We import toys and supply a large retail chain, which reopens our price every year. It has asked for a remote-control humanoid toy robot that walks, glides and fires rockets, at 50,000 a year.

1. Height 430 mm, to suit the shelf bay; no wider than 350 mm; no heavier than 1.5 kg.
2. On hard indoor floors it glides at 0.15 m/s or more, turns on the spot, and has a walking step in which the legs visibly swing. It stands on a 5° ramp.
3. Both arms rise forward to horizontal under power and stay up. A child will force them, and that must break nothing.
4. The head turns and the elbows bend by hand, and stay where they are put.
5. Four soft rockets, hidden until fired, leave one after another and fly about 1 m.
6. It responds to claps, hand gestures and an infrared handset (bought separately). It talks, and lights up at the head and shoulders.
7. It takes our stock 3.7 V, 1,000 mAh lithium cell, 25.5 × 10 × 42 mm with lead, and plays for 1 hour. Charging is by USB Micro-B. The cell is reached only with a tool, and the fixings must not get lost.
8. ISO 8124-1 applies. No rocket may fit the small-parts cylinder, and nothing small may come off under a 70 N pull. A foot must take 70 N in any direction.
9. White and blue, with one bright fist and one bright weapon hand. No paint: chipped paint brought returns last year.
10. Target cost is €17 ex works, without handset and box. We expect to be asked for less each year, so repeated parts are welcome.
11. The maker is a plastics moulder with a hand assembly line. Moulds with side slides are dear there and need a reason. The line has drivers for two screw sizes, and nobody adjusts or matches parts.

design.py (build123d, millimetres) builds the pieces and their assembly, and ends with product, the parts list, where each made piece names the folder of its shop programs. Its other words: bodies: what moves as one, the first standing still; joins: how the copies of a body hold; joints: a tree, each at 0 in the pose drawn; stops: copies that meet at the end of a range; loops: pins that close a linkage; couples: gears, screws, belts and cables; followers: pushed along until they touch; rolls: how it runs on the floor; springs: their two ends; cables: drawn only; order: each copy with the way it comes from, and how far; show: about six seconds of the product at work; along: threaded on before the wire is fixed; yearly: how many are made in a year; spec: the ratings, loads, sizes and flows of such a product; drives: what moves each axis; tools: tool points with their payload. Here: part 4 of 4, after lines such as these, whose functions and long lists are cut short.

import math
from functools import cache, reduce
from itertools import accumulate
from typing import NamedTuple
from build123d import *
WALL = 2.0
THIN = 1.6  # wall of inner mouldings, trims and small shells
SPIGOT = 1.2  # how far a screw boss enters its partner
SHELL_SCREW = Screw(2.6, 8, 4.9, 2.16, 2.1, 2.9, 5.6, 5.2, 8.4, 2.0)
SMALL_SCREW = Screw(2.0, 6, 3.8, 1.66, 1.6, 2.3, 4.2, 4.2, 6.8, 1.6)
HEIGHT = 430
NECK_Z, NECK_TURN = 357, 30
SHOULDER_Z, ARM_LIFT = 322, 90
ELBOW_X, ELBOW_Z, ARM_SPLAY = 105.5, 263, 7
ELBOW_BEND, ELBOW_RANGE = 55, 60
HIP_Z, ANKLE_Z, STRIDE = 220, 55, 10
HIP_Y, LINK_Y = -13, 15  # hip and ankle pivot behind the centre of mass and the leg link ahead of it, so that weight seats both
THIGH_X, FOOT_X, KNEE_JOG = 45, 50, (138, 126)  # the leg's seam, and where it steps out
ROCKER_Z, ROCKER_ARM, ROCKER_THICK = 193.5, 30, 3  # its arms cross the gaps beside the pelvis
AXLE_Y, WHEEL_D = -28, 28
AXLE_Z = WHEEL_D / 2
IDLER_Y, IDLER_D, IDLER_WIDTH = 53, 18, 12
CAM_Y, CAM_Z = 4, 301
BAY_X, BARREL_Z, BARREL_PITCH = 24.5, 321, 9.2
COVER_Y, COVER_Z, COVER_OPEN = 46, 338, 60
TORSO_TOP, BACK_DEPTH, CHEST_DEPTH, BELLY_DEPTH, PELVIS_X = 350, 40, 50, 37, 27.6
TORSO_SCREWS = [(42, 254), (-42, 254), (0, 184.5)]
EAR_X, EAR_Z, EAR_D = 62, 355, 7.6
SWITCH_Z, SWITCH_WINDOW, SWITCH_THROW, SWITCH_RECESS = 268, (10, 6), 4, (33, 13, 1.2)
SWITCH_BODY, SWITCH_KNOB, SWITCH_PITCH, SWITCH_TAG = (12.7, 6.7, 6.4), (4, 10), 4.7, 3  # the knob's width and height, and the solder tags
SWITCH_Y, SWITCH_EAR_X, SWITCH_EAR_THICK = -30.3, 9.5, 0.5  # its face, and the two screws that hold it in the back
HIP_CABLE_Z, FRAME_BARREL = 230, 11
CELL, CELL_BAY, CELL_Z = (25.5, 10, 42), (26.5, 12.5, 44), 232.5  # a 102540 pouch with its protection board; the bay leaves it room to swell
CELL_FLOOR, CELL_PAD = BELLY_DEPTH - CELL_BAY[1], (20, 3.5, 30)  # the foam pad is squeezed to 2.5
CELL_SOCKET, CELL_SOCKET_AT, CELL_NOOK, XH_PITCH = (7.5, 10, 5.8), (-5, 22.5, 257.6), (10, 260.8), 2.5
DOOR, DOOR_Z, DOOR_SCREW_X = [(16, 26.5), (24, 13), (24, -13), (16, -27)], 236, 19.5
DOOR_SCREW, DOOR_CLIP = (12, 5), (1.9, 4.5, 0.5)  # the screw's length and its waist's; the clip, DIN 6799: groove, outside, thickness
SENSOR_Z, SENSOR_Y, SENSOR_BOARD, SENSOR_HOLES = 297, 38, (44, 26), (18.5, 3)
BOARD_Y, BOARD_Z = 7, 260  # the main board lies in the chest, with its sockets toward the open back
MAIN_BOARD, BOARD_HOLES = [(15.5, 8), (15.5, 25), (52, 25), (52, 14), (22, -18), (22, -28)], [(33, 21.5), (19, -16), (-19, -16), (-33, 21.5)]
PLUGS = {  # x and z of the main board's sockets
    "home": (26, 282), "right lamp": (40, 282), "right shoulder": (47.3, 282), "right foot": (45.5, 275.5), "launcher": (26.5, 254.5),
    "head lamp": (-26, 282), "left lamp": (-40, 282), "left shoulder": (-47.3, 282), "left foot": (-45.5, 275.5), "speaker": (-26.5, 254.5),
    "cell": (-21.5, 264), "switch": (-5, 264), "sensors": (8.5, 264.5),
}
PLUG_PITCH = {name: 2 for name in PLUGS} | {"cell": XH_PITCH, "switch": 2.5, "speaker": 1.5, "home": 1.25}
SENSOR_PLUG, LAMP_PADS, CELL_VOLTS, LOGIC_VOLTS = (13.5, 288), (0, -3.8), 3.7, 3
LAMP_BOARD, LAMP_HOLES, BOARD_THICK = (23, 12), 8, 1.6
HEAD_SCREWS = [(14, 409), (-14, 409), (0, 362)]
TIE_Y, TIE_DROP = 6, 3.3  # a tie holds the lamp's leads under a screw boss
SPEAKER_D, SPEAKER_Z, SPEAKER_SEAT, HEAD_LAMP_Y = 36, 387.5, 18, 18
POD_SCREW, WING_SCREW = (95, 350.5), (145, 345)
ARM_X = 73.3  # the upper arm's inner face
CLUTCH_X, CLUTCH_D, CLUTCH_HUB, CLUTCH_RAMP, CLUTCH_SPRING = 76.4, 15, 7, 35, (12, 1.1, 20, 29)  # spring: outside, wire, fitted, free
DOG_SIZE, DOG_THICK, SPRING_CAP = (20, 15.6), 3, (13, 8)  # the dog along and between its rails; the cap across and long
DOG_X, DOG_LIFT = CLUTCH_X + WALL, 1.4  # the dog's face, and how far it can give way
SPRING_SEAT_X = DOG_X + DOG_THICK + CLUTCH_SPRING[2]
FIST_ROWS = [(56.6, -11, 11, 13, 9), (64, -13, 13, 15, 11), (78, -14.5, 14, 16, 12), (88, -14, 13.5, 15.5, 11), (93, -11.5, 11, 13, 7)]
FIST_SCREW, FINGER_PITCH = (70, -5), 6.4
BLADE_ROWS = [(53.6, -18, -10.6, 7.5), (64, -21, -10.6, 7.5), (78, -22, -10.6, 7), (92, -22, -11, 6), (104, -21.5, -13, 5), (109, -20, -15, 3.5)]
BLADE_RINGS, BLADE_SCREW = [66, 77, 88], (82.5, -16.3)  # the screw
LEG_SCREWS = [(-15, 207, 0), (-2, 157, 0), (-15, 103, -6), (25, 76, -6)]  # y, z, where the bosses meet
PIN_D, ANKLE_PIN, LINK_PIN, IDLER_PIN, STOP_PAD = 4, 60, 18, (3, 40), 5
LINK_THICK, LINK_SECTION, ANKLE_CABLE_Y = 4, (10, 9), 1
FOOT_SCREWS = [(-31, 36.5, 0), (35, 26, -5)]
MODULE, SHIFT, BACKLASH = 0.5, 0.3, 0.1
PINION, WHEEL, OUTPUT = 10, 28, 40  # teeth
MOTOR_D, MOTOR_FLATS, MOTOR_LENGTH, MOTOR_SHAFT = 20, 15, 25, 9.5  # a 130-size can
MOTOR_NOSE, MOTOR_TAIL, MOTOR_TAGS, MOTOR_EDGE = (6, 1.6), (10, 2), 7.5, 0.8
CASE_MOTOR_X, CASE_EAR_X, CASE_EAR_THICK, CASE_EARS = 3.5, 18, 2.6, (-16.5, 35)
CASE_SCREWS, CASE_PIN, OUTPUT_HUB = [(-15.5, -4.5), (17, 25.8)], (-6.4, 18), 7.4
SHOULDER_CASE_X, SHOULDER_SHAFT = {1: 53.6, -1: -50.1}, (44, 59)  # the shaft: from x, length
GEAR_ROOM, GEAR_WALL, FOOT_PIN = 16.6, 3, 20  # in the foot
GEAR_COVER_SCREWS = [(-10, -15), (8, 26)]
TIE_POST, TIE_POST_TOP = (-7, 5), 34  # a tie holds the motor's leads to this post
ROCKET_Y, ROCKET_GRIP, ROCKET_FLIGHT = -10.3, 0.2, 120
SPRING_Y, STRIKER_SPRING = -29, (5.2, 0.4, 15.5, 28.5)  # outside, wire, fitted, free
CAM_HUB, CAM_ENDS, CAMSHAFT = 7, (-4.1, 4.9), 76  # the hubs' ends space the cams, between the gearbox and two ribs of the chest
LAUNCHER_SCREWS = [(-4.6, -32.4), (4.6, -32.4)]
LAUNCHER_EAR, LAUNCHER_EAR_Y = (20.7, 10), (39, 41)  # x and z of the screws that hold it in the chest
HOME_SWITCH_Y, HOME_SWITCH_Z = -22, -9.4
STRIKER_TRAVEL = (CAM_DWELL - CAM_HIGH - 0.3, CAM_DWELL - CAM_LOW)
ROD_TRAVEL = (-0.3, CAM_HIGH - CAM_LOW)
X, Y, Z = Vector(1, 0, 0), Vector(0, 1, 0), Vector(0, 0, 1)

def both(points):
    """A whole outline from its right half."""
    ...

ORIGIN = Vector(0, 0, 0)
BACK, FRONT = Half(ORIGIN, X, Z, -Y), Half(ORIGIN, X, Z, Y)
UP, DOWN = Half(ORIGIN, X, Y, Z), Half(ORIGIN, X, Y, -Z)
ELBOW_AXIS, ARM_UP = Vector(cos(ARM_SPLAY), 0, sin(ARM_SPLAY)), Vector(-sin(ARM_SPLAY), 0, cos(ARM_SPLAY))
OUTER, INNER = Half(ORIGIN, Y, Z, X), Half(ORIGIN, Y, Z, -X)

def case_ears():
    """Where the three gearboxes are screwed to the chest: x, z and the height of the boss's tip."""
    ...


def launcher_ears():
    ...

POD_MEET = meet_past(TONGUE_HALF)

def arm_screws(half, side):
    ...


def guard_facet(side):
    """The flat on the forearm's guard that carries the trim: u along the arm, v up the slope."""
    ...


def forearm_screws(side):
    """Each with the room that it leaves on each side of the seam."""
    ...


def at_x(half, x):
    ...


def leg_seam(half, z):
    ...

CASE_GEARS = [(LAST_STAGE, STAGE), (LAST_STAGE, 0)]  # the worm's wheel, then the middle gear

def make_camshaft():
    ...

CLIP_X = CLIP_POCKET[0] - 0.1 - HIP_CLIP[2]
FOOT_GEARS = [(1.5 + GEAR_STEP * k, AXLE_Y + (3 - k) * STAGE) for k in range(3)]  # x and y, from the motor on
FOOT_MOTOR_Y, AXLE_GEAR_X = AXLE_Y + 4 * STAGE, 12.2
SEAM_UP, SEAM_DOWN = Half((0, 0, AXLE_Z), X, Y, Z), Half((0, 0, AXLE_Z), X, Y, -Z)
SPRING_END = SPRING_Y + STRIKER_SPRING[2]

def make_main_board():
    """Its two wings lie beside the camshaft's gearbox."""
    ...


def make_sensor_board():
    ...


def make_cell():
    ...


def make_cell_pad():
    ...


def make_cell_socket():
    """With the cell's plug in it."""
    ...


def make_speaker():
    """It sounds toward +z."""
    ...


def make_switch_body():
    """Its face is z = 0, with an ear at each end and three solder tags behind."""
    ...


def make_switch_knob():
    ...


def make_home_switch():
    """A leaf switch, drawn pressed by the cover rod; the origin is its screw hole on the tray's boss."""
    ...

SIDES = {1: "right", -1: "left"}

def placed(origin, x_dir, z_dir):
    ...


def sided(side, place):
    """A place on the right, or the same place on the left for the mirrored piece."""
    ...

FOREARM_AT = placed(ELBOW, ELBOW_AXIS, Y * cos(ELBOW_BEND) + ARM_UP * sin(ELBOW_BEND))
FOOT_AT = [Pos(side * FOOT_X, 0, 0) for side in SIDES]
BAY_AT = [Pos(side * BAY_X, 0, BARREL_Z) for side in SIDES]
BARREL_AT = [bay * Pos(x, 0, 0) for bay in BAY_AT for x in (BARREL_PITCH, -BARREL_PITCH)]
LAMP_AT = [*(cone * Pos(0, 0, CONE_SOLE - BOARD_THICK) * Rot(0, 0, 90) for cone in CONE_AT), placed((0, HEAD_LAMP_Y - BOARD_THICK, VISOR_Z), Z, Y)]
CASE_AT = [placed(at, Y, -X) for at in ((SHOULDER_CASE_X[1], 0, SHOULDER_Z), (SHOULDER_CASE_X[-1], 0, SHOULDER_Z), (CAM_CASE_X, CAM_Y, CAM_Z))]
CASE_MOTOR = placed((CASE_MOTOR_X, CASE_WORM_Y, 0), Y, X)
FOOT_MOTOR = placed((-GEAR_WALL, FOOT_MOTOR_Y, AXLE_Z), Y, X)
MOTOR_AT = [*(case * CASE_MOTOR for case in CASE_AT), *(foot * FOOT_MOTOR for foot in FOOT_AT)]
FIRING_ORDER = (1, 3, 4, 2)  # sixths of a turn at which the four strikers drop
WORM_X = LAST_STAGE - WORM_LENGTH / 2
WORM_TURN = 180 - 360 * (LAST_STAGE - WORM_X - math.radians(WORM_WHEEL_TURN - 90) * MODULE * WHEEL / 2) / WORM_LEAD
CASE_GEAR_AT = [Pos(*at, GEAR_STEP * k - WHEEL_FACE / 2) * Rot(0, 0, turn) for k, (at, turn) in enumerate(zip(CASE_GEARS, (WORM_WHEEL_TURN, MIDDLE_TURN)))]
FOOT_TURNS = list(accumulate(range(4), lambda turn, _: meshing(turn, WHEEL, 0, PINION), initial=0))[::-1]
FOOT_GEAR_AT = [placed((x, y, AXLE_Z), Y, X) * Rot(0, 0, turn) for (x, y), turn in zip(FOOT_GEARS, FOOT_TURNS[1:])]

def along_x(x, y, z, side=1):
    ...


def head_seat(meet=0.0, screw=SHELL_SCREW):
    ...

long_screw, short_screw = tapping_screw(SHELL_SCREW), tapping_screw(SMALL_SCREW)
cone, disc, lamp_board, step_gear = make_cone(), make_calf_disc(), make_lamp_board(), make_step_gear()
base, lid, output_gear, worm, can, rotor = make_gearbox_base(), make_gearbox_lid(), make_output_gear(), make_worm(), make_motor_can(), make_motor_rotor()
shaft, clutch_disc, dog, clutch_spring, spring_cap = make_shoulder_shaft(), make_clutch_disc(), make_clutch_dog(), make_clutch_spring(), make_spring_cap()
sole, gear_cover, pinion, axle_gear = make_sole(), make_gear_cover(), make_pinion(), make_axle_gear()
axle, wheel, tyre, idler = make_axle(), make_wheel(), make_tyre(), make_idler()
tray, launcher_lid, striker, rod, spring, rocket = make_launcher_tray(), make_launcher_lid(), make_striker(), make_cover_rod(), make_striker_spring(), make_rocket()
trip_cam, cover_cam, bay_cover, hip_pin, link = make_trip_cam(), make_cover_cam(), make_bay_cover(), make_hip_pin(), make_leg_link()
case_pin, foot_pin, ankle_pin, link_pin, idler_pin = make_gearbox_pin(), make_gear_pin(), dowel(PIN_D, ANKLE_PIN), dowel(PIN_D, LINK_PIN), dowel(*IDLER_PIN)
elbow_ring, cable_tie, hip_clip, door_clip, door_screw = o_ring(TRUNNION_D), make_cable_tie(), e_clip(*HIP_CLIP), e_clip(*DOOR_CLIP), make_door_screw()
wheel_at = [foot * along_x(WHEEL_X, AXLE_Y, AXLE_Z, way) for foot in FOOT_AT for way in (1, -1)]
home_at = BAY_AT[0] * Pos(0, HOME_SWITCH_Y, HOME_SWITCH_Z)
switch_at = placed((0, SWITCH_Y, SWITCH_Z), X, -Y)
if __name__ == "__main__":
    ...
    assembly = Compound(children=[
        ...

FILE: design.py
        *[placed((side * (CLIP_X + 0.02), LINK_Y, HIP_Z), -Z, X * side) * hip_clip for side in SIDES],  # Hip clip
        *[placed((side * FOOT_X, LINK_Y, ANKLE_Z), -Y * side, -X * side) * link for side in SIDES],  # Leg link
        *[along_x(FOOT_X - ANKLE_PIN / 2, HIP_Y, ANKLE_Z, side) * ankle_pin for side in SIDES],  # Ankle pin
        *[along_x(FOOT_X - LINK_PIN / 2, LINK_Y, ANKLE_Z, side) * link_pin for side in SIDES],  # Link pin
        # worm gearboxes, then the drives of the feet
        *[case * base for case in CASE_AT],  # Gearbox base
        *[case * lid for case in CASE_AT],  # Gearbox lid
        *[case * output_gear for case in CASE_AT],  # Output gear
        *[case * CASE_MOTOR * Pos(0, 0, WORM_X - CASE_MOTOR_X) * Rot(0, 0, WORM_TURN) * worm for case in CASE_AT],  # Worm
        *[case * Pos(*at, CASE_PIN[0]) * case_pin for case in CASE_AT for at in CASE_GEARS],  # Gearbox pin
        *[case * place * step_gear for case in CASE_AT for place in CASE_GEAR_AT],  # Step gear
        *[foot * place * step_gear for foot in FOOT_AT for place in FOOT_GEAR_AT],  # Step gear
        *[place * can for place in MOTOR_AT],  # Motor can
        *[place * rotor for place in MOTOR_AT],  # Motor rotor
        *[foot * sole for foot in FOOT_AT],  # Sole
        *[foot * gear_cover for foot in FOOT_AT],  # Gear cover
        *[foot * FOOT_MOTOR * Pos(0, 0, GEAR_WALL + 0.6) * Rot(0, 0, FOOT_TURNS[0]) * pinion for foot in FOOT_AT],  # Pinion
        *[foot * along_x((GEAR_ROOM - FOOT_PIN) / 2, y, AXLE_Z) * foot_pin for foot in FOOT_AT for _, y in FOOT_GEARS],  # Gear pin
        *[foot * placed((AXLE_GEAR_X, AXLE_Y, AXLE_Z), Y, X) * axle_gear for foot in FOOT_AT],  # Axle gear
        *[foot * along_x(0, AXLE_Y, AXLE_Z) * axle for foot in FOOT_AT],  # Axle
        *[place * wheel for place in wheel_at],  # Wheel
        *[place * tyre for place in wheel_at],  # Tyre
        *[foot * along_x(0.1, IDLER_Y, IDLER_D / 2, way) * idler for foot in FOOT_AT for way in (1, -1)],  # Idler
        *[foot * along_x(-IDLER_PIN[1] / 2, IDLER_Y, IDLER_D / 2) * idler_pin for foot in FOOT_AT],  # Idler pin
        # shoulder clutches
        *[along_x(SHOULDER_SHAFT[0], 0, SHOULDER_Z, side) * shaft for side in SIDES],  # Shoulder shaft
        *[along_x(CLUTCH_X, 0, SHOULDER_Z, side) * clutch_disc for side in SIDES],  # Clutch disc
        *[along_x(DOG_X, 0, SHOULDER_Z, side) * dog for side in SIDES],  # Clutch dog
        *[along_x(DOG_X + DOG_THICK, 0, SHOULDER_Z, side) * clutch_spring for side in SIDES],  # Clutch spring
        *[placed((side * (SPRING_SEAT_X + THIN), 0, SHOULDER_Z), -Y, -X * side) * spring_cap for side in SIDES],  # Spring cap
        # launchers
        *[bay * tray for bay in BAY_AT],  # Launcher tray
        *[bay * launcher_lid for bay in BAY_AT],  # Launcher lid
        *[barrel * striker for barrel in BARREL_AT],  # Striker
        *[bay * rod for bay in BAY_AT],  # Cover rod
        *[lane * placed((0, SPRING_Y, 0), X, Y) * spring for lane in BARREL_AT + BAY_AT],  # Striker spring
        *[barrel * placed((0, ROCKET_Y, 0), X, Y) * rocket for barrel in BARREL_AT],  # Rocket
        *[Pos(side * BAY_X, COVER_Y, COVER_Z) * bay_cover for side in SIDES],  # Bay cover
        along_x((sum(CAM_ENDS) - CAMSHAFT) / 2, CAM_Y, CAM_Z) * make_camshaft(),  # Camshaft-1
        *[along_x(barrel.position.X, CAM_Y, CAM_Z) * Rot(0, 0, -60 * sixth) * trip_cam for barrel, sixth in zip(BARREL_AT, FIRING_ORDER)],  # Trip cam
        *[along_x(side * BAY_X, CAM_Y, CAM_Z) * cover_cam for side in SIDES],  # Cover cam
        # electrics
        placed((0, BOARD_Y, BOARD_Z), X, -Y) * make_main_board(),  # Main board-1
        placed((0, SENSOR_Y, SENSOR_Z), -X, Y) * make_sensor_board(),  # Sensor board-1
        *[place * lamp_board for place in LAMP_AT],  # Lamp board
        Pos(0, CELL_FLOOR + CELL[1] / 2, CELL_Z) * make_cell(),  # Cell-1
        Pos(0, BELLY_DEPTH - CELL_PAD[1] / 2, CELL_Z) * make_cell_pad(),  # Cell pad-1
        Pos(*CELL_SOCKET_AT) * make_cell_socket(),  # Cell socket-1
        placed((0, -SPEAKER_SEAT, SPEAKER_Z), X, -Y) * make_speaker(),  # Speaker-1
        Plane.XZ.location * Pos(*HEAD_SCREWS[1], -TIE_Y) * cable_tie,  # Cable tie-1
        *[foot * Pos(*TIE_POST, TIE_POST_TOP - 2.5) * Rot(0, 0, -90) * cable_tie for foot in FOOT_AT],  # Cable tie
        switch_at * make_switch_body(),  # Power switch-1
        switch_at * Pos(SWITCH_THROW / 2, 0, 0) * make_switch_knob(),  # Switch knob-1
        home_at * make_home_switch(),  # Home switch-1
        # screws
        *[BACK.screw_at(*at, head_seat()) * long_screw for at in TORSO_SCREWS],  # Torso screw
        *[BACK.screw_at(x, EAR_Z, SHELL_SCREW.floor) * long_screw for x in (EAR_X, -EAR_X)],  # Torso screw
        *[FRONT.screw_at(x, DOOR_Z, BELLY_DEPTH + WALL) * door_screw for x in (DOOR_SCREW_X, -DOOR_SCREW_X)],  # Door screw
        *[placed((side * DOOR_SCREW_X, BELLY_DEPTH - 0.05, DOOR_Z), -X * side, -Y) * door_clip for side in SIDES],  # Door clip
        *[BACK.screw_at(x, z, CASE_EAR_THICK - y) * long_screw for x, z, y in case_ears()],  # Mounting screw
        *[BACK.screw_at(*at, head_seat()) * long_screw for at in HEAD_SCREWS],  # Head screw
        *[sided(side, BACK.screw_at(*at, head_seat(meet))) * long_screw for side in SIDES for at, meet in ((POD_SCREW, POD_MEET - SPIGOT), (WING_SCREW, 0))],  # Pod screw
        *[sided(side, half.screw_at(*at, head_seat())) * long_screw for side in SIDES for half, at in arm_screws(BACK, side)],  # Arm screw
        *[sided(side, FOREARM_AT * INNER.screw_at(*at, head_seat(meet))) * long_screw for side in SIDES for at, meet in forearm_screws(side)],  # Forearm screw
        *[sided(side, leg_seam(INNER, z).screw_at(y, z, head_seat(meet))) * long_screw for side in SIDES for y, z, meet in LEG_SCREWS],  # Leg screw
        *[sided(side, at_x(INNER, FOOT_X).screw_at(y, z, head_seat(meet))) * long_screw for side in SIDES for y, z, meet in FOOT_SCREWS],  # Foot screw
        *[foot * SEAM_UP.screw_at(*at, head_seat()) * long_screw for foot in FOOT_AT for at in GEAR_COVER_SCREWS],  # Cover screw
        sided(-1, FOREARM_AT * INNER.screw_at(*FIST_SCREW, head_seat(0, SMALL_SCREW))) * short_screw,  # Fist screw-1
        FOREARM_AT * INNER.screw_at(*BLADE_SCREW, head_seat(0, SMALL_SCREW)) * short_screw,  # Blade screw-1
        *[case * DOWN.screw_at(*at, head_seat(0, SMALL_SCREW)) * short_screw for case in CASE_AT for at in CASE_SCREWS],  # Gearbox screw
        *[bay * UP.screw_at(*at, SMALL_SCREW.floor) * short_screw for bay in BAY_AT for at in LAUNCHER_SCREWS],  # Launcher screw
        *[BACK.screw_at(x, z, -LAUNCHER_EAR_Y[0]) * short_screw for x, z in launcher_ears()],  # Launcher screw
        home_at * DOWN.screw_at(0, 0, 1.6) * short_screw,  # Switch screw-1
        *[switch_at * DOWN.screw_at(x, 0, SWITCH_EAR_THICK) * short_screw for x in (SWITCH_EAR_X, -SWITCH_EAR_X)],  # Switch screw
        *[BACK.screw_at(x, BOARD_Z + z, BOARD_THICK - BOARD_Y) * short_screw for x, z in BOARD_HOLES],  # Board screw
        *[BACK.screw_at(x, SENSOR_Z + z, -SENSOR_Y) * short_screw for x, z in both([SENSOR_HOLES])],  # Board screw
        *[lamp * DOWN.screw_at(x, 0, 0) * short_screw for lamp in LAMP_AT for x in (LAMP_HOLES, -LAMP_HOLES)],  # Lamp screw
    ])


# ================================================================ product
WHITE, BLUE, GREY, BLACK, GEAR_WHITE, TINT = "#f2f2f2 plastic", "#0a62d6 plastic", "#55585c plastic", "#1c1c1e plastic", "#f0ead8 plastic", "#0090f0 clear plastic"
MADE = [  # material, finish, pieces
    ("ABS", WHITE, ["Torso front", "Torso back", "Battery door", "Bay cover", "Head back", "Head front",
                    *(f"{side} {part} {half}" for side in ("Right", "Left") for part in ("pod", "arm") for half in ("back", "front")),
                    *(f"{side} {part} {half}" for side in ("Right", "Left") for part in ("forearm", "leg", "foot") for half in ("outer", "inner"))]),
    ("ABS", BLUE, ["Wing trim A", "Wing trim B", "Fin edging A", "Fin edging B", "Thigh trim A", "Thigh trim B", "Calf disc", "Right forearm trim", "Left forearm trim"]),
    ("ABS", "chrome", ["Fist outer", "Fist inner", "Blade outer", "Blade inner"]),
    ("ABS", GREY, ["Pelvis frame", "Sole", "Gear cover", "Wheel", "Launcher tray", "Launcher lid"]),
    ("ABS", BLACK, ["Sensor hood"]),
    ("PC", TINT, ["Cone", "Visor", "Sensor window"]),
    ("acetal (POM)", GEAR_WHITE, ["Step gear", "Clutch disc", "Spring cap", "Idler", "Leg link", "Striker", "Cover rod"]),
    ("PA6", GEAR_WHITE, ["Pinion", "Worm", "Axle gear", "Output gear", "Clutch dog", "Trip cam", "Cover cam"]),
    ("acetal (POM)", GREY, ["Rocker", "Gearbox base", "Gearbox lid"]),
    ("TPE", "black rubber", ["Tyre"]),
    ("foam", "#f07818 plastic", ["Rocket"]),
    ("cold-heading steel C10C", "zinc steel", ["Hip pin", "Axle", "Gearbox pin", "Gear pin"]),
    ("steel C45", "zinc steel", ["Hip shaft"]),
    ("free-cutting steel 11SMnPb30", "zinc steel", ["Shoulder shaft", "Camshaft"]),
    ("stainless steel 304", "stainless steel", ["Clutch spring", "Striker spring"]),
    ("FR4", "green", ["Main board", "Sensor board", "Lamp board"]),
]
MOTOR = "130-size brushed DC motor 3.7 V 0.4 A, 9000 rpm at 1 mN m, with knurled shaft and suppression capacitor"
SLIDE_SWITCH = "slide switch SPDT 12 V 3 A, body 12.7 x 6.7 x 6.4, with two ears, solder tags and a knob 10 high"
pieces = {name: {"folder": name.lower().replace(" ", "_"), "material": material, "finish": finish} for material, finish, names in MADE for name in names}
pieces |= {f"{name} screw": {"bought": "TAPPING 2.6x8"} for name in ("Torso", "Mounting", "Head", "Pod", "Arm", "Forearm", "Leg", "Foot", "Cover")}
pieces |= {f"{name} screw": {"bought": "TAPPING 2x6"} for name in ("Fist", "Blade", "Gearbox", "Launcher", "Switch", "Board", "Lamp")}
pieces |= {
    "Motor can": {"bought": MOTOR, "material": "steel", "finish": "zinc steel", "grams": 11},
    "Motor rotor": {"bought": MOTOR, "material": "steel", "finish": "steel", "grams": 6},
    "Cell": {"bought": "lithium polymer cell 102540, 3.7 V 1000 mAh, 5 A, with JST XH plug lead, and a protection board with its own thermistor", "finish": "aluminium", "grams": 20},
    "Cell pad": {"bought": "self-adhesive foam pad 20 x 30 x 3.5", "material": "foam", "finish": "black rubber", "grams": 0.1},
    "Cell socket": {"bought": "keyed two-way connector, JST XH 3 A, socket and plug", "material": "PA6", "finish": GEAR_WHITE, "grams": 0.2},
    "Door screw": {"bought": "captive pan-head tapping screw 2.6 x 12, waisted to 1.9", "material": "steel", "finish": "zinc steel",
                   "threads": [{"male": True, "d": SHELL_SCREW.d, "pitch": -1.17, "from": [0, 0, -DOOR_SCREW[1]], "to": [0, 0, -DOOR_SCREW[0]]}]},
    "Door clip": {"bought": "DIN6799 1.9"},
    "Speaker": {"bought": "speaker 36 mm, 8 ohm 0.5 W", "finish": BLACK, "grams": 7},
    "Power switch": {"bought": SLIDE_SWITCH, "finish": BLACK, "grams": 0.8},
    "Switch knob": {"bought": SLIDE_SWITCH, "finish": "#e01818 plastic", "grams": 0.2},
    "Home switch": {"bought": "leaf switch 12 V 0.1 A, normally open", "finish": BLACK, "grams": 0.4},
    "Cable tie": {"bought": "nylon cable tie 2.5 x 100", "material": "PA6", "finish": BLACK, "flexible": True, "grams": 0.1},
    "Neck ring": {"bought": "ORING 24x2"}, "Elbow ring": {"bought": "ORING 8x2"}, "Hip clip": {"bought": "DIN6799 5"},
    "Idler pin": {"bought": "ISO2338 3x40"}, "Ankle pin": {"bought": "ISO2338 4x60"}, "Link pin": {"bought": "ISO2338 4x18"},
}


def copies(name, *numbers):
    return [f"{name}-{n}" for n in numbers]


def run(name, block, count):
    """The block-th group of count copies."""
    return copies(name, *range(block * count + 1, (block + 1) * count + 1))


def put(names, way=None, travel=0):
    step = {"put": [names] if isinstance(names, str) else names}
    return step | {"from": list(way), "travel": travel} if way else step


def rolled_in(name, x, y):
    """A gear of the foot comes down beside the pinion that drives it, and rolls on that into its bearings."""
    return put(name) | {"path": [[0, -0.9, 0.2], [0, 0, 30]], "turn": {"at": [x, y + MODULE * WHEEL / 2, AXLE_Z], "axis": list(-X), "angle": 13}}


def group(name, *steps):
    return {"group": name, "steps": list(steps)}


def hinge(name, on, moves, at, axis, **more):
    return {"name": name, "type": "hinge", "on": on, "moves": moves, "at": list(at), "axis": list(axis), **more}


def slide(name, moves, at, axis, span, on="torso", **more):
    return {"name": name, "type": "slide", "on": on, "moves": moves, "at": list(at), "axis": list(axis), "range": list(span), **more}


bodies, joins, joints, stops, loops, couples, followers, springs, drives, order = {"torso": ["Torso front-1"]}, [], [], [], [], [], [], [], [], []


def geared(name, on, parts, at, axis, driver, ratio, between):
    bodies[name] = parts
    joints.append(hinge(name, on, name, at, axis))
    couples.append({"follows": name, "drive": driver, "ratio": ratio, "between": between})


# ---------------------------------------------------------------- head and switch
bodies["head"] = ["Head back-1", "Head front-1", "Visor-1", "Neck ring-1", "Speaker-1", "Cable tie-1", "Lamp board-3", *run("Lamp screw", 2, 2), *run("Head screw", 0, 3)]
bodies["switch knob"] = ["Switch knob-1"]
joints += [hinge("neck", "torso", "head", (0, 0, NECK_Z), Z, range=[-NECK_TURN, NECK_TURN], holds_by=["Neck ring-1", "Torso back-1"]),
           slide("power", "switch knob", (0, -BACK_DEPTH, SWITCH_Z), X, (-SWITCH_THROW, 0), holds_by=["Switch knob-1", "Power switch-1"])]
stops += [{"joint": "neck", "at": NECK_TURN, "between": ["Head front-1", "Torso front-1"]},
          {"joint": "neck", "at": -NECK_TURN, "between": ["Head back-1", "Torso back-1"]}]
joins += [["Visor-1", "Head front-1", "glue"], ["Speaker-1", "Head back-1", "glue"], ["Cable tie-1", "Head front-1", "tie"], ["Sensor hood-1", "Torso front-1", "glue"],
          ["Sensor window-1", "Sensor hood-1", "glue"], ["Cell pad-1", "Battery door-1", "glue"], ["Cell socket-1", "Torso front-1", "glue"]]
order += [group("face", put("Head front-1"), put("Visor-1", Y, 15), put("Lamp board-3", -Y, 30), put(run("Lamp screw", 2, 2), -Y, 30),
                put("Cable tie-1") | {"in_place": "tied"}),
          group("head", put("Head back-1"), put("Speaker-1", Y, 30), put("@face", Y, 20), put(run("Head screw", 0, 3), -Y, 40), put("Neck ring-1", -Z, 15))]

# ---------------------------------------------------------------- worm gearboxes
for k, (name, case) in enumerate(zip(("right shoulder", "left shoulder", "camshaft"), CASE_AT)):
    n, gears, pins = k + 1, run("Step gear", k, 2), run("Gearbox pin", k, 2)
    geared(f"{name} middle gear", "torso", [gears[1], pins[1]], (case * CASE_GEAR_AT[1]).position, X, name, -OUTPUT / PINION, [gears[1], f"Output gear-{n}"])
    geared(f"{name} worm wheel", "torso", [gears[0], pins[0]], (case * CASE_GEAR_AT[0]).position, X, f"{name} middle gear", -WHEEL / PINION, [gears[0], gears[1]])
    geared(f"{name} rotor", "torso", [f"Motor rotor-{n}", f"Worm-{n}"], MOTOR_AT[k].position, Y, f"{name} worm wheel", -WHEEL, [f"Worm-{n}", gears[0]])
    # 1 mN m through 314 to 1, at an efficiency of 0.4; the worm holds, and the peak is that at the driver's current limit
    drives.append({"joint": name, "by": [f"Motor can-{n}", f"Motor rotor-{n}"], "rated": 0.12, "peak": 0.16, "speed": 170})
    joins += [[f"Worm-{n}", f"Motor rotor-{n}", "press"], *([gear, pin, "press"] for gear, pin in zip(gears, pins))]
    order += [group(f"motor {n}", put([f"Motor can-{n}", f"Motor rotor-{n}"]), put(f"Worm-{n}", Y, 12)),
              *(group(gear, put(pin), put(gear, -X, 20)) for gear, pin in zip(gears, pins)),
              group(f"{name} gearbox", put(f"Gearbox base-{n}"), put(f"@motor {n}", -X, 25), *(put(f"@{gear}", -X, 25) for gear in gears),
                    put(f"Output gear-{n}", -X, 25),
                    put(f"Gearbox lid-{n}", -X, 20), put(run("Gearbox screw", k, 2), X, 20))]

# ---------------------------------------------------------------- arms
ARM_SCREW_COPIES, FOREARM_SCREW_COPIES = {1: (1, 2), -1: (3, 4, 5)}, {1: (1, 2, 3, 4), -1: (5, 6, 7)}
POD_STEPS = []
for k, (side, name) in enumerate(SIDES.items()):
    n, Name, out = k + 1, name.title(), X * side
    rear, front = ("A", "B") if side > 0 else ("B", "A")
    arm, pod, fore = ([f"{Name} {part} {half}-1" for half in halves]
                      for part, halves in (("arm", ("back", "front")), ("pod", ("back", "front")), ("forearm", ("outer", "inner"))))
    trims = [[f"Wing trim {kind}-{n}", f"Fin edging {kind}-{n}"] for kind in (rear, front)]
    end = [f"{'Blade' if side > 0 else 'Fist'} {part}-1" for part in ("outer", "inner", "screw")]
    rings, arm_copies, fore_copies = run("Elbow ring", k, 2), copies("Arm screw", *ARM_SCREW_COPIES[side]), copies("Forearm screw", *FOREARM_SCREW_COPIES[side])
    elbow_at, elbow_out = Vector(side * ELBOW_X, 0, ELBOW_Z), Vector(side * ELBOW_AXIS.X, 0, ELBOW_AXIS.Z)
    bodies[f"{name} arm"] = [*arm, *pod, *trims[0], *trims[1], *rings, *arm_copies, *run("Pod screw", k, 2),
                             *(f"{part}-{n}" for part in ("Output gear", "Shoulder shaft", "Clutch disc", "Clutch spring", "Spring cap"))]
    bodies[f"{name} clutch dog"] = [f"Clutch dog-{n}"]
    bodies[f"{name} forearm"] = [*fore, *end, f"{Name} forearm trim-1", *fore_copies]
    joints += [hinge(f"{name} shoulder", "torso", f"{name} arm", (side * ARM_X, 0, SHOULDER_Z), X, range=[0, ARM_LIFT]),
               hinge(f"{name} elbow", f"{name} arm", f"{name} forearm", elbow_at, elbow_out * side, range=[-ELBOW_BEND, ELBOW_RANGE - ELBOW_BEND],
                     holds_by=[rings[0], fore[0]]),
               slide(f"{name} clutch", f"{name} clutch dog", (side * DOG_X, 0, SHOULDER_Z), out, (0, DOG_LIFT), on=f"{name} arm")]
    stops += [{"joint": f"{name} clutch", "at": at, "between": [f"Clutch dog-{n}", other]} for at, other in ((0, f"Clutch disc-{n}"), (DOG_LIFT, arm[1]))]
    springs.append({"copy": f"Clutch spring-{n}", "from": [f"{name} clutch dog", [side * (DOG_X + DOG_THICK), 0, SHOULDER_Z]],
                    "to": [f"{name} arm", [side * SPRING_SEAT_X, 0, SHOULDER_Z]]})
    stops += [{"joint": f"{name} elbow", "at": at, "between": [fore[0], half]} for at, half in zip((-ELBOW_BEND, ELBOW_RANGE - ELBOW_BEND), arm[::-1])]
    joins += [[f"{part}-{n}", f"Shoulder shaft-{n}", "press"] for part in ("Output gear", "Clutch disc", "Spring cap")]  # a push fit; the hexagon carries the torque
    joins += [[f"{Name} forearm trim-1", fore[0], "glue"], *([piece, shell_copy, "glue"] for pair, shell_copy in zip(trims, pod) for piece in pair)]
    order += [group(f"{name} clutch", put(f"Shoulder shaft-{n}"), *(put(f"{part}-{n}", out, 30) for part in ("Clutch disc", "Clutch dog", "Clutch spring", "Spring cap"))),
              group(f"{name} end", put(end[0]), put(end[1], -elbow_out, 15), put(end[2], -elbow_out, 25)),
              group(f"{name} outer forearm", put(fore[0]),
                    put(f"{Name} forearm trim-1", sided(side, FOREARM_AT * placed(ORIGIN, Y, guard_facet(side).pull)).z_axis.direction, 10),
                    put(f"@{name} end", -elbow_out, 30)),
              group(f"{name} arm", put(arm[1]), put(f"@{name} clutch", -Y, 30), put(arm[0], -Y, 30), put(arm_copies, -Y, 30), put(rings[0], elbow_out, 15),
                    put(rings[1], -elbow_out, 15),
                    put(f"@{name} outer forearm", elbow_out, 50), put(fore[1], -elbow_out, 30), put(fore_copies, -elbow_out, 35),
                    put(f"@{name} shoulder gearbox", -out, 30)),
              *(group(f"{name} pod {half}", put(shell_copy), put(pair, way, 15)) for half, shell_copy, pair, way in zip(("back", "front"), pod, trims, (-Y, Y)))]
    POD_STEPS += [put(f"@{name} pod front", Y, 60), put(f"@{name} pod back", -Y, 60), put(run("Pod screw", k, 2), -Y, 40)]

# ---------------------------------------------------------------- legs and feet
bodies["rocker"] = ["Rocker-1"]
joints.append(hinge("rocker", "torso", "rocker", (0, HIP_Y, ROCKER_Z), Z))
joins.append(["Hip shaft-1", "Pelvis frame-1", "press"])
for k, (side, name) in enumerate(SIDES.items()):
    n, Name, out, x = k + 1, name.title(), X * side, side * FOOT_X
    shins, shoes = ([f"{Name} {part} {half}-1" for half in ("outer", "inner")] for part in ("leg", "foot"))
    handle = [f"Thigh trim A-{n}", f"Thigh trim B-{n}"]
    gears, pins, wheels, tyres, idlers = run("Step gear", k + 2, 3), run("Gear pin", k, 3), run("Wheel", k, 2), run("Tyre", k, 2), run("Idler", k, 2)
    motor = [f"Motor can-{n + 3}", f"Motor rotor-{n + 3}"]
    bodies[f"{name} leg"] = [*shins, *handle, f"Calf disc-{n}", f"Ankle pin-{n}", *run("Leg screw", k, 4)]
    bodies[f"{name} link"] = [f"Leg link-{n}"]
    bodies[f"{name} foot"] = [*shoes, f"Sole-{n}", f"Gear cover-{n}", f"Link pin-{n}", f"Idler pin-{n}", f"Cable tie-{n + 1}", motor[0], *run("Foot screw", k, 2),
                              *run("Cover screw", k, 2)]
    bodies[f"{name} wheels"] = [f"Axle-{n}", f"Axle gear-{n}", *wheels, *tyres]
    # "load": the thrust of the feet swings the hips, and the drag of their gear trains holds them
    joints += [hinge(f"{name} hip", "torso", f"{name} leg", (x, HIP_Y, HIP_Z), X, range=[-STRIDE, STRIDE], holds_by="load"),
               hinge(f"{name} ankle", f"{name} leg", f"{name} foot", (x, HIP_Y, ANKLE_Z), X),
               hinge(f"{name} link", "torso", f"{name} link", (x, LINK_Y, HIP_Z), X),
               hinge(f"{name} wheels", f"{name} foot", f"{name} wheels", (x, AXLE_Y, AXLE_Z), -X)]
    stops += [{"joint": f"{name} hip", "at": at, "between": [shins[1], f"Hip pin-{n}"]} for at in (-STRIDE, STRIDE)]
    loops += [{"between": [f"{name} link", f"{name} foot"], "at": [x, LINK_Y, ANKLE_Z], "axis": list(X)},
              {"between": [f"{name} leg", "rocker"], "type": "slot", "at": [side * ROCKER_ARM, HIP_Y, ROCKER_Z], "axis": list(X),
               "along": [side * (HIP_Z - ROCKER_Z), 0, ROCKER_ARM]}]
    for j, idler_copy in enumerate(idlers):
        bodies[f"{name} idler {j + 1}"] = [idler_copy]
        joints.append(hinge(f"{name} idler {j + 1}", f"{name} foot", f"{name} idler {j + 1}", (x, IDLER_Y, IDLER_D / 2), -X))
    driver, mate = f"{name} wheels", f"Axle gear-{n}"
    for j in (2, 1, 0):
        geared(f"{name} foot gear {j + 1}", f"{name} foot", [gears[j], pins[j]], (x, FOOT_GEARS[j][1], AXLE_Z), -X, driver, -WHEEL / PINION, [gears[j], mate])
        driver, mate = f"{name} foot gear {j + 1}", gears[j]
    geared(f"{name} foot rotor", f"{name} foot", [motor[1], f"Pinion-{n}"], (x, FOOT_MOTOR_Y, AXLE_Z), -X, driver, -WHEEL / PINION, [f"Pinion-{n}", mate])
    drives.append({"joint": f"{name} wheels", "by": motor, "rated": 0.04, "peak": 0.05, "speed": 880})
    joins += [[f"Pinion-{n}", motor[1], "press"], [f"Axle gear-{n}", f"Axle-{n}", "press"], [f"Calf disc-{n}", shins[0], "glue"], [*handle, "glue"],
              [f"Cable tie-{n + 1}", f"Gear cover-{n}", "tie"], *([gear, pin, "press"] for gear, pin in zip(gears, pins)), *([w, f"Axle-{n}", "press"] for w in wheels),
              *([tyre_copy, w, "press"] for tyre_copy, w in zip(tyres, wheels)),  # stretched on
              *([half, shins[0], "glue"] for half in handle)]
    order += [group(f"motor {n + 3}", put(motor), put(f"Pinion-{n}", X, 10)), *(group(gear, put(pin), put(gear, X, 22)) for gear, pin in zip(gears, pins)),
              group(f"{name} axle", put(f"Axle-{n}"), put(f"Axle gear-{n}", X, 20),
                    *(put(part, way, 12) for pair in (wheels, tyres) for part, way in zip(pair, (X, -X)))),
              group(f"{name} sole", put(f"Sole-{n}"), put(f"@motor {n + 3}", Z, 25),
                    *(rolled_in(f"@{part}", x, y) for part, y in zip((*gears, f"{name} axle"), (*(y for _, y in FOOT_GEARS), AXLE_Y))),
                    put(f"Gear cover-{n}", Z, 20), put(run("Cover screw", k, 2), Z, 20),
                    put(f"Cable tie-{n + 1}") | {"in_place": "tied"}),
              group(f"{name} foot", put(shoes[0]), put([f"Link pin-{n}", f"Idler pin-{n}"], -out, 45), put(f"Leg link-{n}", -out, 30),
                    *(put(part, -out, 40) for part in idlers[::side]),
                    put(f"@{name} sole", -out, 80), put(shoes[1], -out, 50), put(run("Foot screw", k, 2), -out, 55)),
              group(f"{name} handle", put(handle[0]), put(handle[1], Y * side, 12)),
              group(f"{name} outer leg", put(shins[0]), put([f"Calf disc-{n}"], out, 15), put(f"@{name} handle", out, 15)),
              group(f"{name} leg", put(shins[1]), put([f"Hip pin-{n}", f"Ankle pin-{n}"], out, 70), put(f"@{name} foot", out, 100),
                    put(f"@{name} outer leg", out, 50), put(run("Leg screw", k, 4), -out, 50))]
order.append(group("legs", put("Pelvis frame-1"), put("Hip shaft-1", X, 95), put("Rocker-1", -Z, 20), put("@right leg", X, 45), put("@left leg", -X, 45),
                   put(run("Hip clip", 0, 2), Z, 15)))

# ---------------------------------------------------------------- launchers
cams = [*run("Trip cam", 0, 4), *run("Cover cam", 0, 2)]
bodies["camshaft"] = ["Camshaft-1", "Output gear-3", *cams]
joints.append(hinge("camshaft", "torso", "camshaft", (0, CAM_Y, CAM_Z), X))
joins += [[part, "Camshaft-1", "press"] for part in ("Output gear-3", *cams)]  # a push fit; the hexagon carries the torque
for k, barrel in enumerate(BARREL_AT):
    n, at = k + 1, barrel.position
    bodies[f"striker {n}"], bodies[f"rocket {n}"] = [f"Striker-{n}"], [f"Rocket-{n}"]
    joints += [slide(f"striker {n}", f"striker {n}", at, Y, STRIKER_TRAVEL),
               slide(f"rocket {n}", f"rocket {n}", at, Y, (0, ROCKET_FLIGHT), comes_out=True, after={"camshaft": 60 * FIRING_ORDER[k]},
                     holds_by=[f"Rocket-{n}", f"Launcher tray-{k // 2 + 1}"])]
    followers.append({"joint": f"striker {n}", "between": [f"Striker-{n}", f"Trip cam-{n}"], "toward": 1})
    springs.append({"copy": f"Striker spring-{n}", "from": ["torso", list(at + Y * SPRING_Y)], "to": [f"striker {n}", list(at + Y * SPRING_END)]})
for k, (side, name) in enumerate(SIDES.items()):
    n, at = k + 1, BAY_AT[k].position
    bodies[f"{name} cover rod"], bodies[f"{name} cover"] = [f"Cover rod-{n}"], [f"Bay cover-{n}"]
    joints += [slide(f"{name} cover rod", f"{name} cover rod", at, Y, ROD_TRAVEL),
               hinge(f"{name} cover", "torso", f"{name} cover", (at.X, COVER_Y, COVER_Z), X, range=[0, COVER_OPEN])]
    followers += [{"joint": f"{name} cover rod", "between": [f"Cover rod-{n}", f"Cover cam-{n}"], "toward": 1},
                  {"joint": f"{name} cover", "between": [f"Bay cover-{n}", f"Cover rod-{n}"], "toward": -1}]
    springs.append({"copy": f"Striker spring-{n + 4}", "from": ["torso", list(at + Y * SPRING_Y)], "to": [f"{name} cover rod", list(at + Y * SPRING_END)]})
    order += [group(f"{name} launcher", put(f"Launcher tray-{n}"), put([*run("Striker", k, 2), f"Cover rod-{n}"], Z, 30),
                    put([*run("Striker spring", k, 2), f"Striker spring-{n + 4}"], Z, 15),
                    put(f"Launcher lid-{n}", Z, 20), put(run("Launcher screw", k, 2), Z, 15), put(run("Rocket", k, 2), Y, 65),
                    *[put("Home switch-1", -Z, 20), put("Switch screw-1", -Z, 20)] * (side > 0)),
              group(f"{name} lamp", put(f"Cone-{n}"), put(f"Lamp board-{n}", -Z, 10), put(run("Lamp screw", k, 2), -Z, 12))]

order += [
    group("cam drive", put("@camshaft gearbox"), put("Camshaft-1", X, 60), *(put(part, X, 35) for part in ("Trip cam-2", "Cover cam-1", "Trip cam-1")),
          *(put(part, -X, 35) for part in ("Trip cam-3", "Cover cam-2", "Trip cam-4"))),
    group("back", put("Torso back-1"), put(["Power switch-1", "Switch knob-1"], Y, 50), put(copies("Switch screw", 2, 3), Y, 45)),
    group("door", put("Battery door-1"), put("Cell pad-1", -Y, 5), put(run("Door screw", 0, 2), Y, 15), put("Door clip-1", X, 8), put("Door clip-2", -X, 8)),
    put("Torso front-1"), put("Sensor hood-1", Y, 15), put("Sensor window-1", Y, 10), put("Cell socket-1", Y, 25), put("Sensor board-1", -Y, 50),
    put(copies("Board screw", 5, 6), -Y, 55),
    put(run("Bay cover", 0, 2), -Y, 65), put("@cam drive", -Y, 50), put(run("Mounting screw", 2, 2), -Y, 50),
    *(step for k, name in enumerate(SIDES.values()) for step in (put(f"@{name} launcher", -Y, 80), put(run("Launcher screw", k + 2, 2), -Y, 80))),
    put("@right arm", -Y, 110), put("@left arm", -Y, 110), put(run("Mounting screw", 0, 4), -Y, 50), put("@legs", -Y, 100), put(["@right lamp", "@left lamp"], -Y, 30),
    put("@head", -Y, 50), put("Main board-1", -Y, 45), put(run("Board screw", 0, 4), -Y, 45),  # all leads are plugged in now; the switch's is long enough to lay the back aside
    put("@back", -Y, 60), put(run("Torso screw", 0, 5), -Y, 50), *POD_STEPS, put("Cell-1", Y, 20), put("@door", Y, 15),
]

# ---------------------------------------------------------------- cables
# Supply: the cell, 3.7 V and 5 A at most, feeds the main board by 24 AWG leads and 3 A plugs, through a 3 A resettable fuse and the slide switch, which cuts all drives.
# With all five motors at their limit, the speaker and the lamps, it gives 3 A. The regulator U3 makes 3.0 V, 40 mA, for the controller U1 and the sensors.
# Charging: 5 V from the USB socket on the sensor board, by the ribbon to a 0.26 A charger on the main board.
# Motors, 0.4 A each: the drivers U4 and U5 work the shoulder and the foot of a side, and U6 the camshaft, each by a red and black pair with a keyed plug.
# Each bridge holds its motor to 0.5 A, or 0.6 W when stalled. U1 reads the five shunts, and switches off a motor that goes on drawing over 0.4 A after its start:
# so a shoulder finds its stop before the clutch slips, and a jammed wheel stays cool.
# U1 ramps the feet up and down over 0.3 s, 0.7 m/s2, half of what would lift the idlers; an idle bridge coasts, and only the camshaft is braked, at home.
# The voice chip U7 holds speech and music and drives the speaker. The three lamps hang on Q1, and the home switch on an input of U1.
# No plug fits a socket of another kind: the motors have JST PH, the lamps Molex Micro-Latch, the speaker JST ZH,
# the home switch Molex PicoBlade, the cell JST XH and the switch JST EH.
# Infrared emitters, receiver and microphone reach U1 by the seven-way ribbon, the microphone at an analogue input. There are no brakes, encoders or fans.
WIRE_D, SUPPLY_WIRE_D, SOCKET_Y = 1, 1.3, BOARD_Y - BOARD_THICK - 4.5
DOWN_THE_POST = [(TIE_POST[0] - TIE_DROP, TIE_POST[1], TIE_POST_TOP - dz) for dz in (-3, 0.5, 3, 4)]
THROUGH_TIE = [(HEAD_SCREWS[0][0], TIE_Y + dy, HEAD_SCREWS[0][1] - TIE_DROP) for dy in (-1.5, 0, 1.5)]


def wire(finish, route, ways, d=WIRE_D):
    return {"d": d, "finish": finish, "through": [[body, list(at), list(way.normalized())] for (body, at), way in zip(route, ways)]}


def cable(finish, route, arrive, d=WIRE_D):
    """A wire that leaves the main board along -y and passes through points, each on its body."""
    points = [at for _, at in route]
    chords = [b - a for a, b in zip(points, points[1:])]
    return wire(finish, route, [-Y, *(a / a.length ** 2 + b / b.length ** 2 for a, b in zip(chords, chords[1:])), Vector(arrive)], d)

def on(body, side, *points):
    return [(body, Vector(side * x, y, z)) for x, y, z in points]


def pair(plug, route, apart, body, terminals, arrive, d=WIRE_D):
    """Two wires from a socket of the main board, side by side along a route, to two terminals."""
    (x, z), pitch = PLUGS[plug], PLUG_PITCH[plug]
    return [cable(finish, [("torso", Vector(x + way * pitch / 2, SOCKET_Y, z)), *((name, at + apart * (way * 0.55 * d)) for name, at in route), (body, end)], arrive, d)
            for finish, way, end in zip(("red plastic", "black plastic"), (1, -1), terminals)]


def tags(motor):
    return [(motor * Pos(way * MOTOR_TAGS, 0, -MOTOR_LENGTH - 2.2)).position for way in (1, -1)]


def cell_pins(end):
    return [Vector(CELL_SOCKET_AT) + (way * XH_PITCH / 2, end * CELL_SOCKET[1] / 2, 0) for way in (1, -1)]


def pads(lamp):
    return [(lamp * Pos(LAMP_PADS[0] + way * 1.8, LAMP_PADS[1], 0)).position for way in (-1, 1)]


cables = [
    *pair("launcher", on("torso", 1, (25, -10, 257), (17, -24, 272), (9, -30, 281.5)), -Z, "torso", tags(MOTOR_AT[2]), Y),
    *pair("cell", on("torso", -1, (18, -7, 269.5), (12.7, 1, 275), (12.7, 8, 273), (9.5, 11.5, 264)), X, "torso", cell_pins(-1), (0.3, 1, -0.6), SUPPLY_WIRE_D),
    *(wire(finish, on("torso", 1, start, start + (r, r, 0), (start.X + r + 4, start.Y + r, CELL_Z + CELL[2] / 2)), (Y, X, -Z), SUPPLY_WIRE_D)
      for finish, r, start in zip(("red plastic", "black plastic"), (4.1, 6.2), cell_pins(1))),  # the cell's own lead
    *pair("switch", on("torso", 1, (-6, -7, 257), (-7, -5, 242), (-4, -14, 232), (0, -25, 240), (2, -21, 255)), X, "torso",  # its slack hangs in the waist, far from the cams
          [Vector(x, SWITCH_Y + SWITCH_BODY[2] + SWITCH_TAG - 1, SWITCH_Z - 1) for x in (SWITCH_PITCH, 0)], Z, SUPPLY_WIRE_D),
    *pair("home", on("torso", 1, (25.5, -10, 284), (24.5, -17, 295)), X, "torso", [Vector(BAY_X + dx, -17.5, BARREL_Z + HOME_SWITCH_Z - 3.5) for dx in (2, -2)], Z),
    *pair("speaker", [*on("torso", -1, (25, -12, 258), (15, -27, 282), (1, -27, 305)), *on("torso", 1, (1.5, -22, 319), (5, -7, 335)),
                      *on("head", 1, (6.5, -3, 347), (6.5, -3, 360), (4, -7, 371))], X, "head", [Vector(x, 2.8 - SPEAKER_SEAT, SPEAKER_Z - 10) for x in (3, -3)], (0, -1, 0.4)),
    *pair("head lamp", [*on("torso", -1, (24, -12, 284), (14, -23.5, 298), (6, -24, 310), (4, -20, 324), (5, -3, 335)),
                        *on("head", -1, (6.5, 3, 347), (6.5, 3, 360), (12.5, -3.5, 395), (14, -1.5, 401.5), *THROUGH_TIE)], X, "head", pads(LAMP_AT[2]), Y),
    cable("grey plastic", on("torso", 1, (PLUGS["sensors"][0], SOCKET_Y, PLUGS["sensors"][1]), (12.5, -6, 269), (13.3, 3, 276), (13.5, 20, 283),
                             (SENSOR_PLUG[0], SENSOR_Y - 5.5, SENSOR_PLUG[1])), Y),
]
for k, (side, name) in enumerate(SIDES.items()):
    down_the_leg = [*on("torso", side, (43, -8, 272), (31, -9, 257), (19, -6, 243), (16.5, -1, 234), (23, 0, HIP_CABLE_Z)),
                    *on(f"{name} leg", side, (32, 0, HIP_CABLE_Z), (38, 0, 225.5), (40, -1, 213), (38, -4, 190), (42, -10, 160), (48, -6, 120), (53, -1, 100),
                        (FOOT_X, ANKLE_CABLE_Y, 78)),
                    *on(f"{name} foot", 1, *((side * FOOT_X + x, y, z) for x, y, z in ((0, ANKLE_CABLE_Y, 64), (-1, ANKLE_CABLE_Y, 55), *DOWN_THE_POST, (-16, 6, 24.8), (-26, 10, 25))))]
    cables += [*pair(f"{name} foot", down_the_leg, -Y, f"{name} foot", tags(MOTOR_AT[k + 3]), -Z),
               *pair(f"{name} shoulder", on("torso", side, (47.5, -14, 283.5), (48.5, -27, 290), (48, -34, 300)), -Z, "torso", tags(MOTOR_AT[k]), Y),
               *pair(f"{name} lamp", on("torso", side, (39, -13, 284), (37, -25, 295), (38.5, -28, 308), (43, -30, 316), (43, -30, 326), (43.5, -23, 337), (44, -9, 338)), X, "torso",
                     pads(LAMP_AT[k]), Z)]

show = [
    {"light": True, "move": {"roll": 30, "right hip": STRIDE, "left shoulder": 30}, "seconds": 0.7},
    {"move": {"roll": 90, "right hip": -STRIDE, "left shoulder": 0, "right shoulder": 30}, "seconds": 0.9},
    {"move": {"roll": 220, "right hip": 0, "right shoulder": 60, "left shoulder": ARM_LIFT, "right elbow": -25, "left elbow": -25, "neck": 20}, "seconds": 1.3},
    {"move": {"camshaft": 62, "neck": 0}, "seconds": 0.5},
    *({"move": {f"rocket {FIRING_ORDER.index(sixth) + 1}": ROCKET_FLIGHT, "camshaft": 60 * sixth + 62}, "seconds": 0.4, "steady": True} for sixth in range(1, 5)),
    {"move": {"camshaft": 360, "right shoulder": 0, "left shoulder": 0, "right elbow": 0, "left elbow": 0}, "seconds": 1},
]
product = {
    "name": "6029 remote-control toy robot",
    "yearly": 50000,
    "pieces": pieces, "bodies": bodies, "joins": joins, "joints": joints, "stops": stops, "loops": loops, "couples": couples, "followers": followers, "springs": springs,
    "drives": drives, "order": order,
    "rolls": {"along": list(Y), "wheels": [["right wheels", "Tyre-1", "Tyre-2"], ["left wheels", "Tyre-3", "Tyre-4"],
                                           *([f"{name} idler {j + 1}", f"Idler-{2 * k + j + 1}"] for k, name in enumerate(SIDES.values()) for j in (0, 1))]},
    "tools": [{"on": "Blade outer-1", "at": list((FOREARM_AT * Pos(0, BLADE_ROWS[-1][0], BLADE_ROWS[-1][1] + 2)).position), "payload_kg": 0},
              {"on": "Fist outer-1", "at": list(sided(-1, FOREARM_AT * Pos(0, FIST_ROWS[-1][0], 0)).position), "payload_kg": 0}],
    "cables": cables, "show": show,
    "spec": {"grams": 1200, "size": [313, None, HEIGHT], "volts": CELL_VOLTS, "run_hours": 1},
}
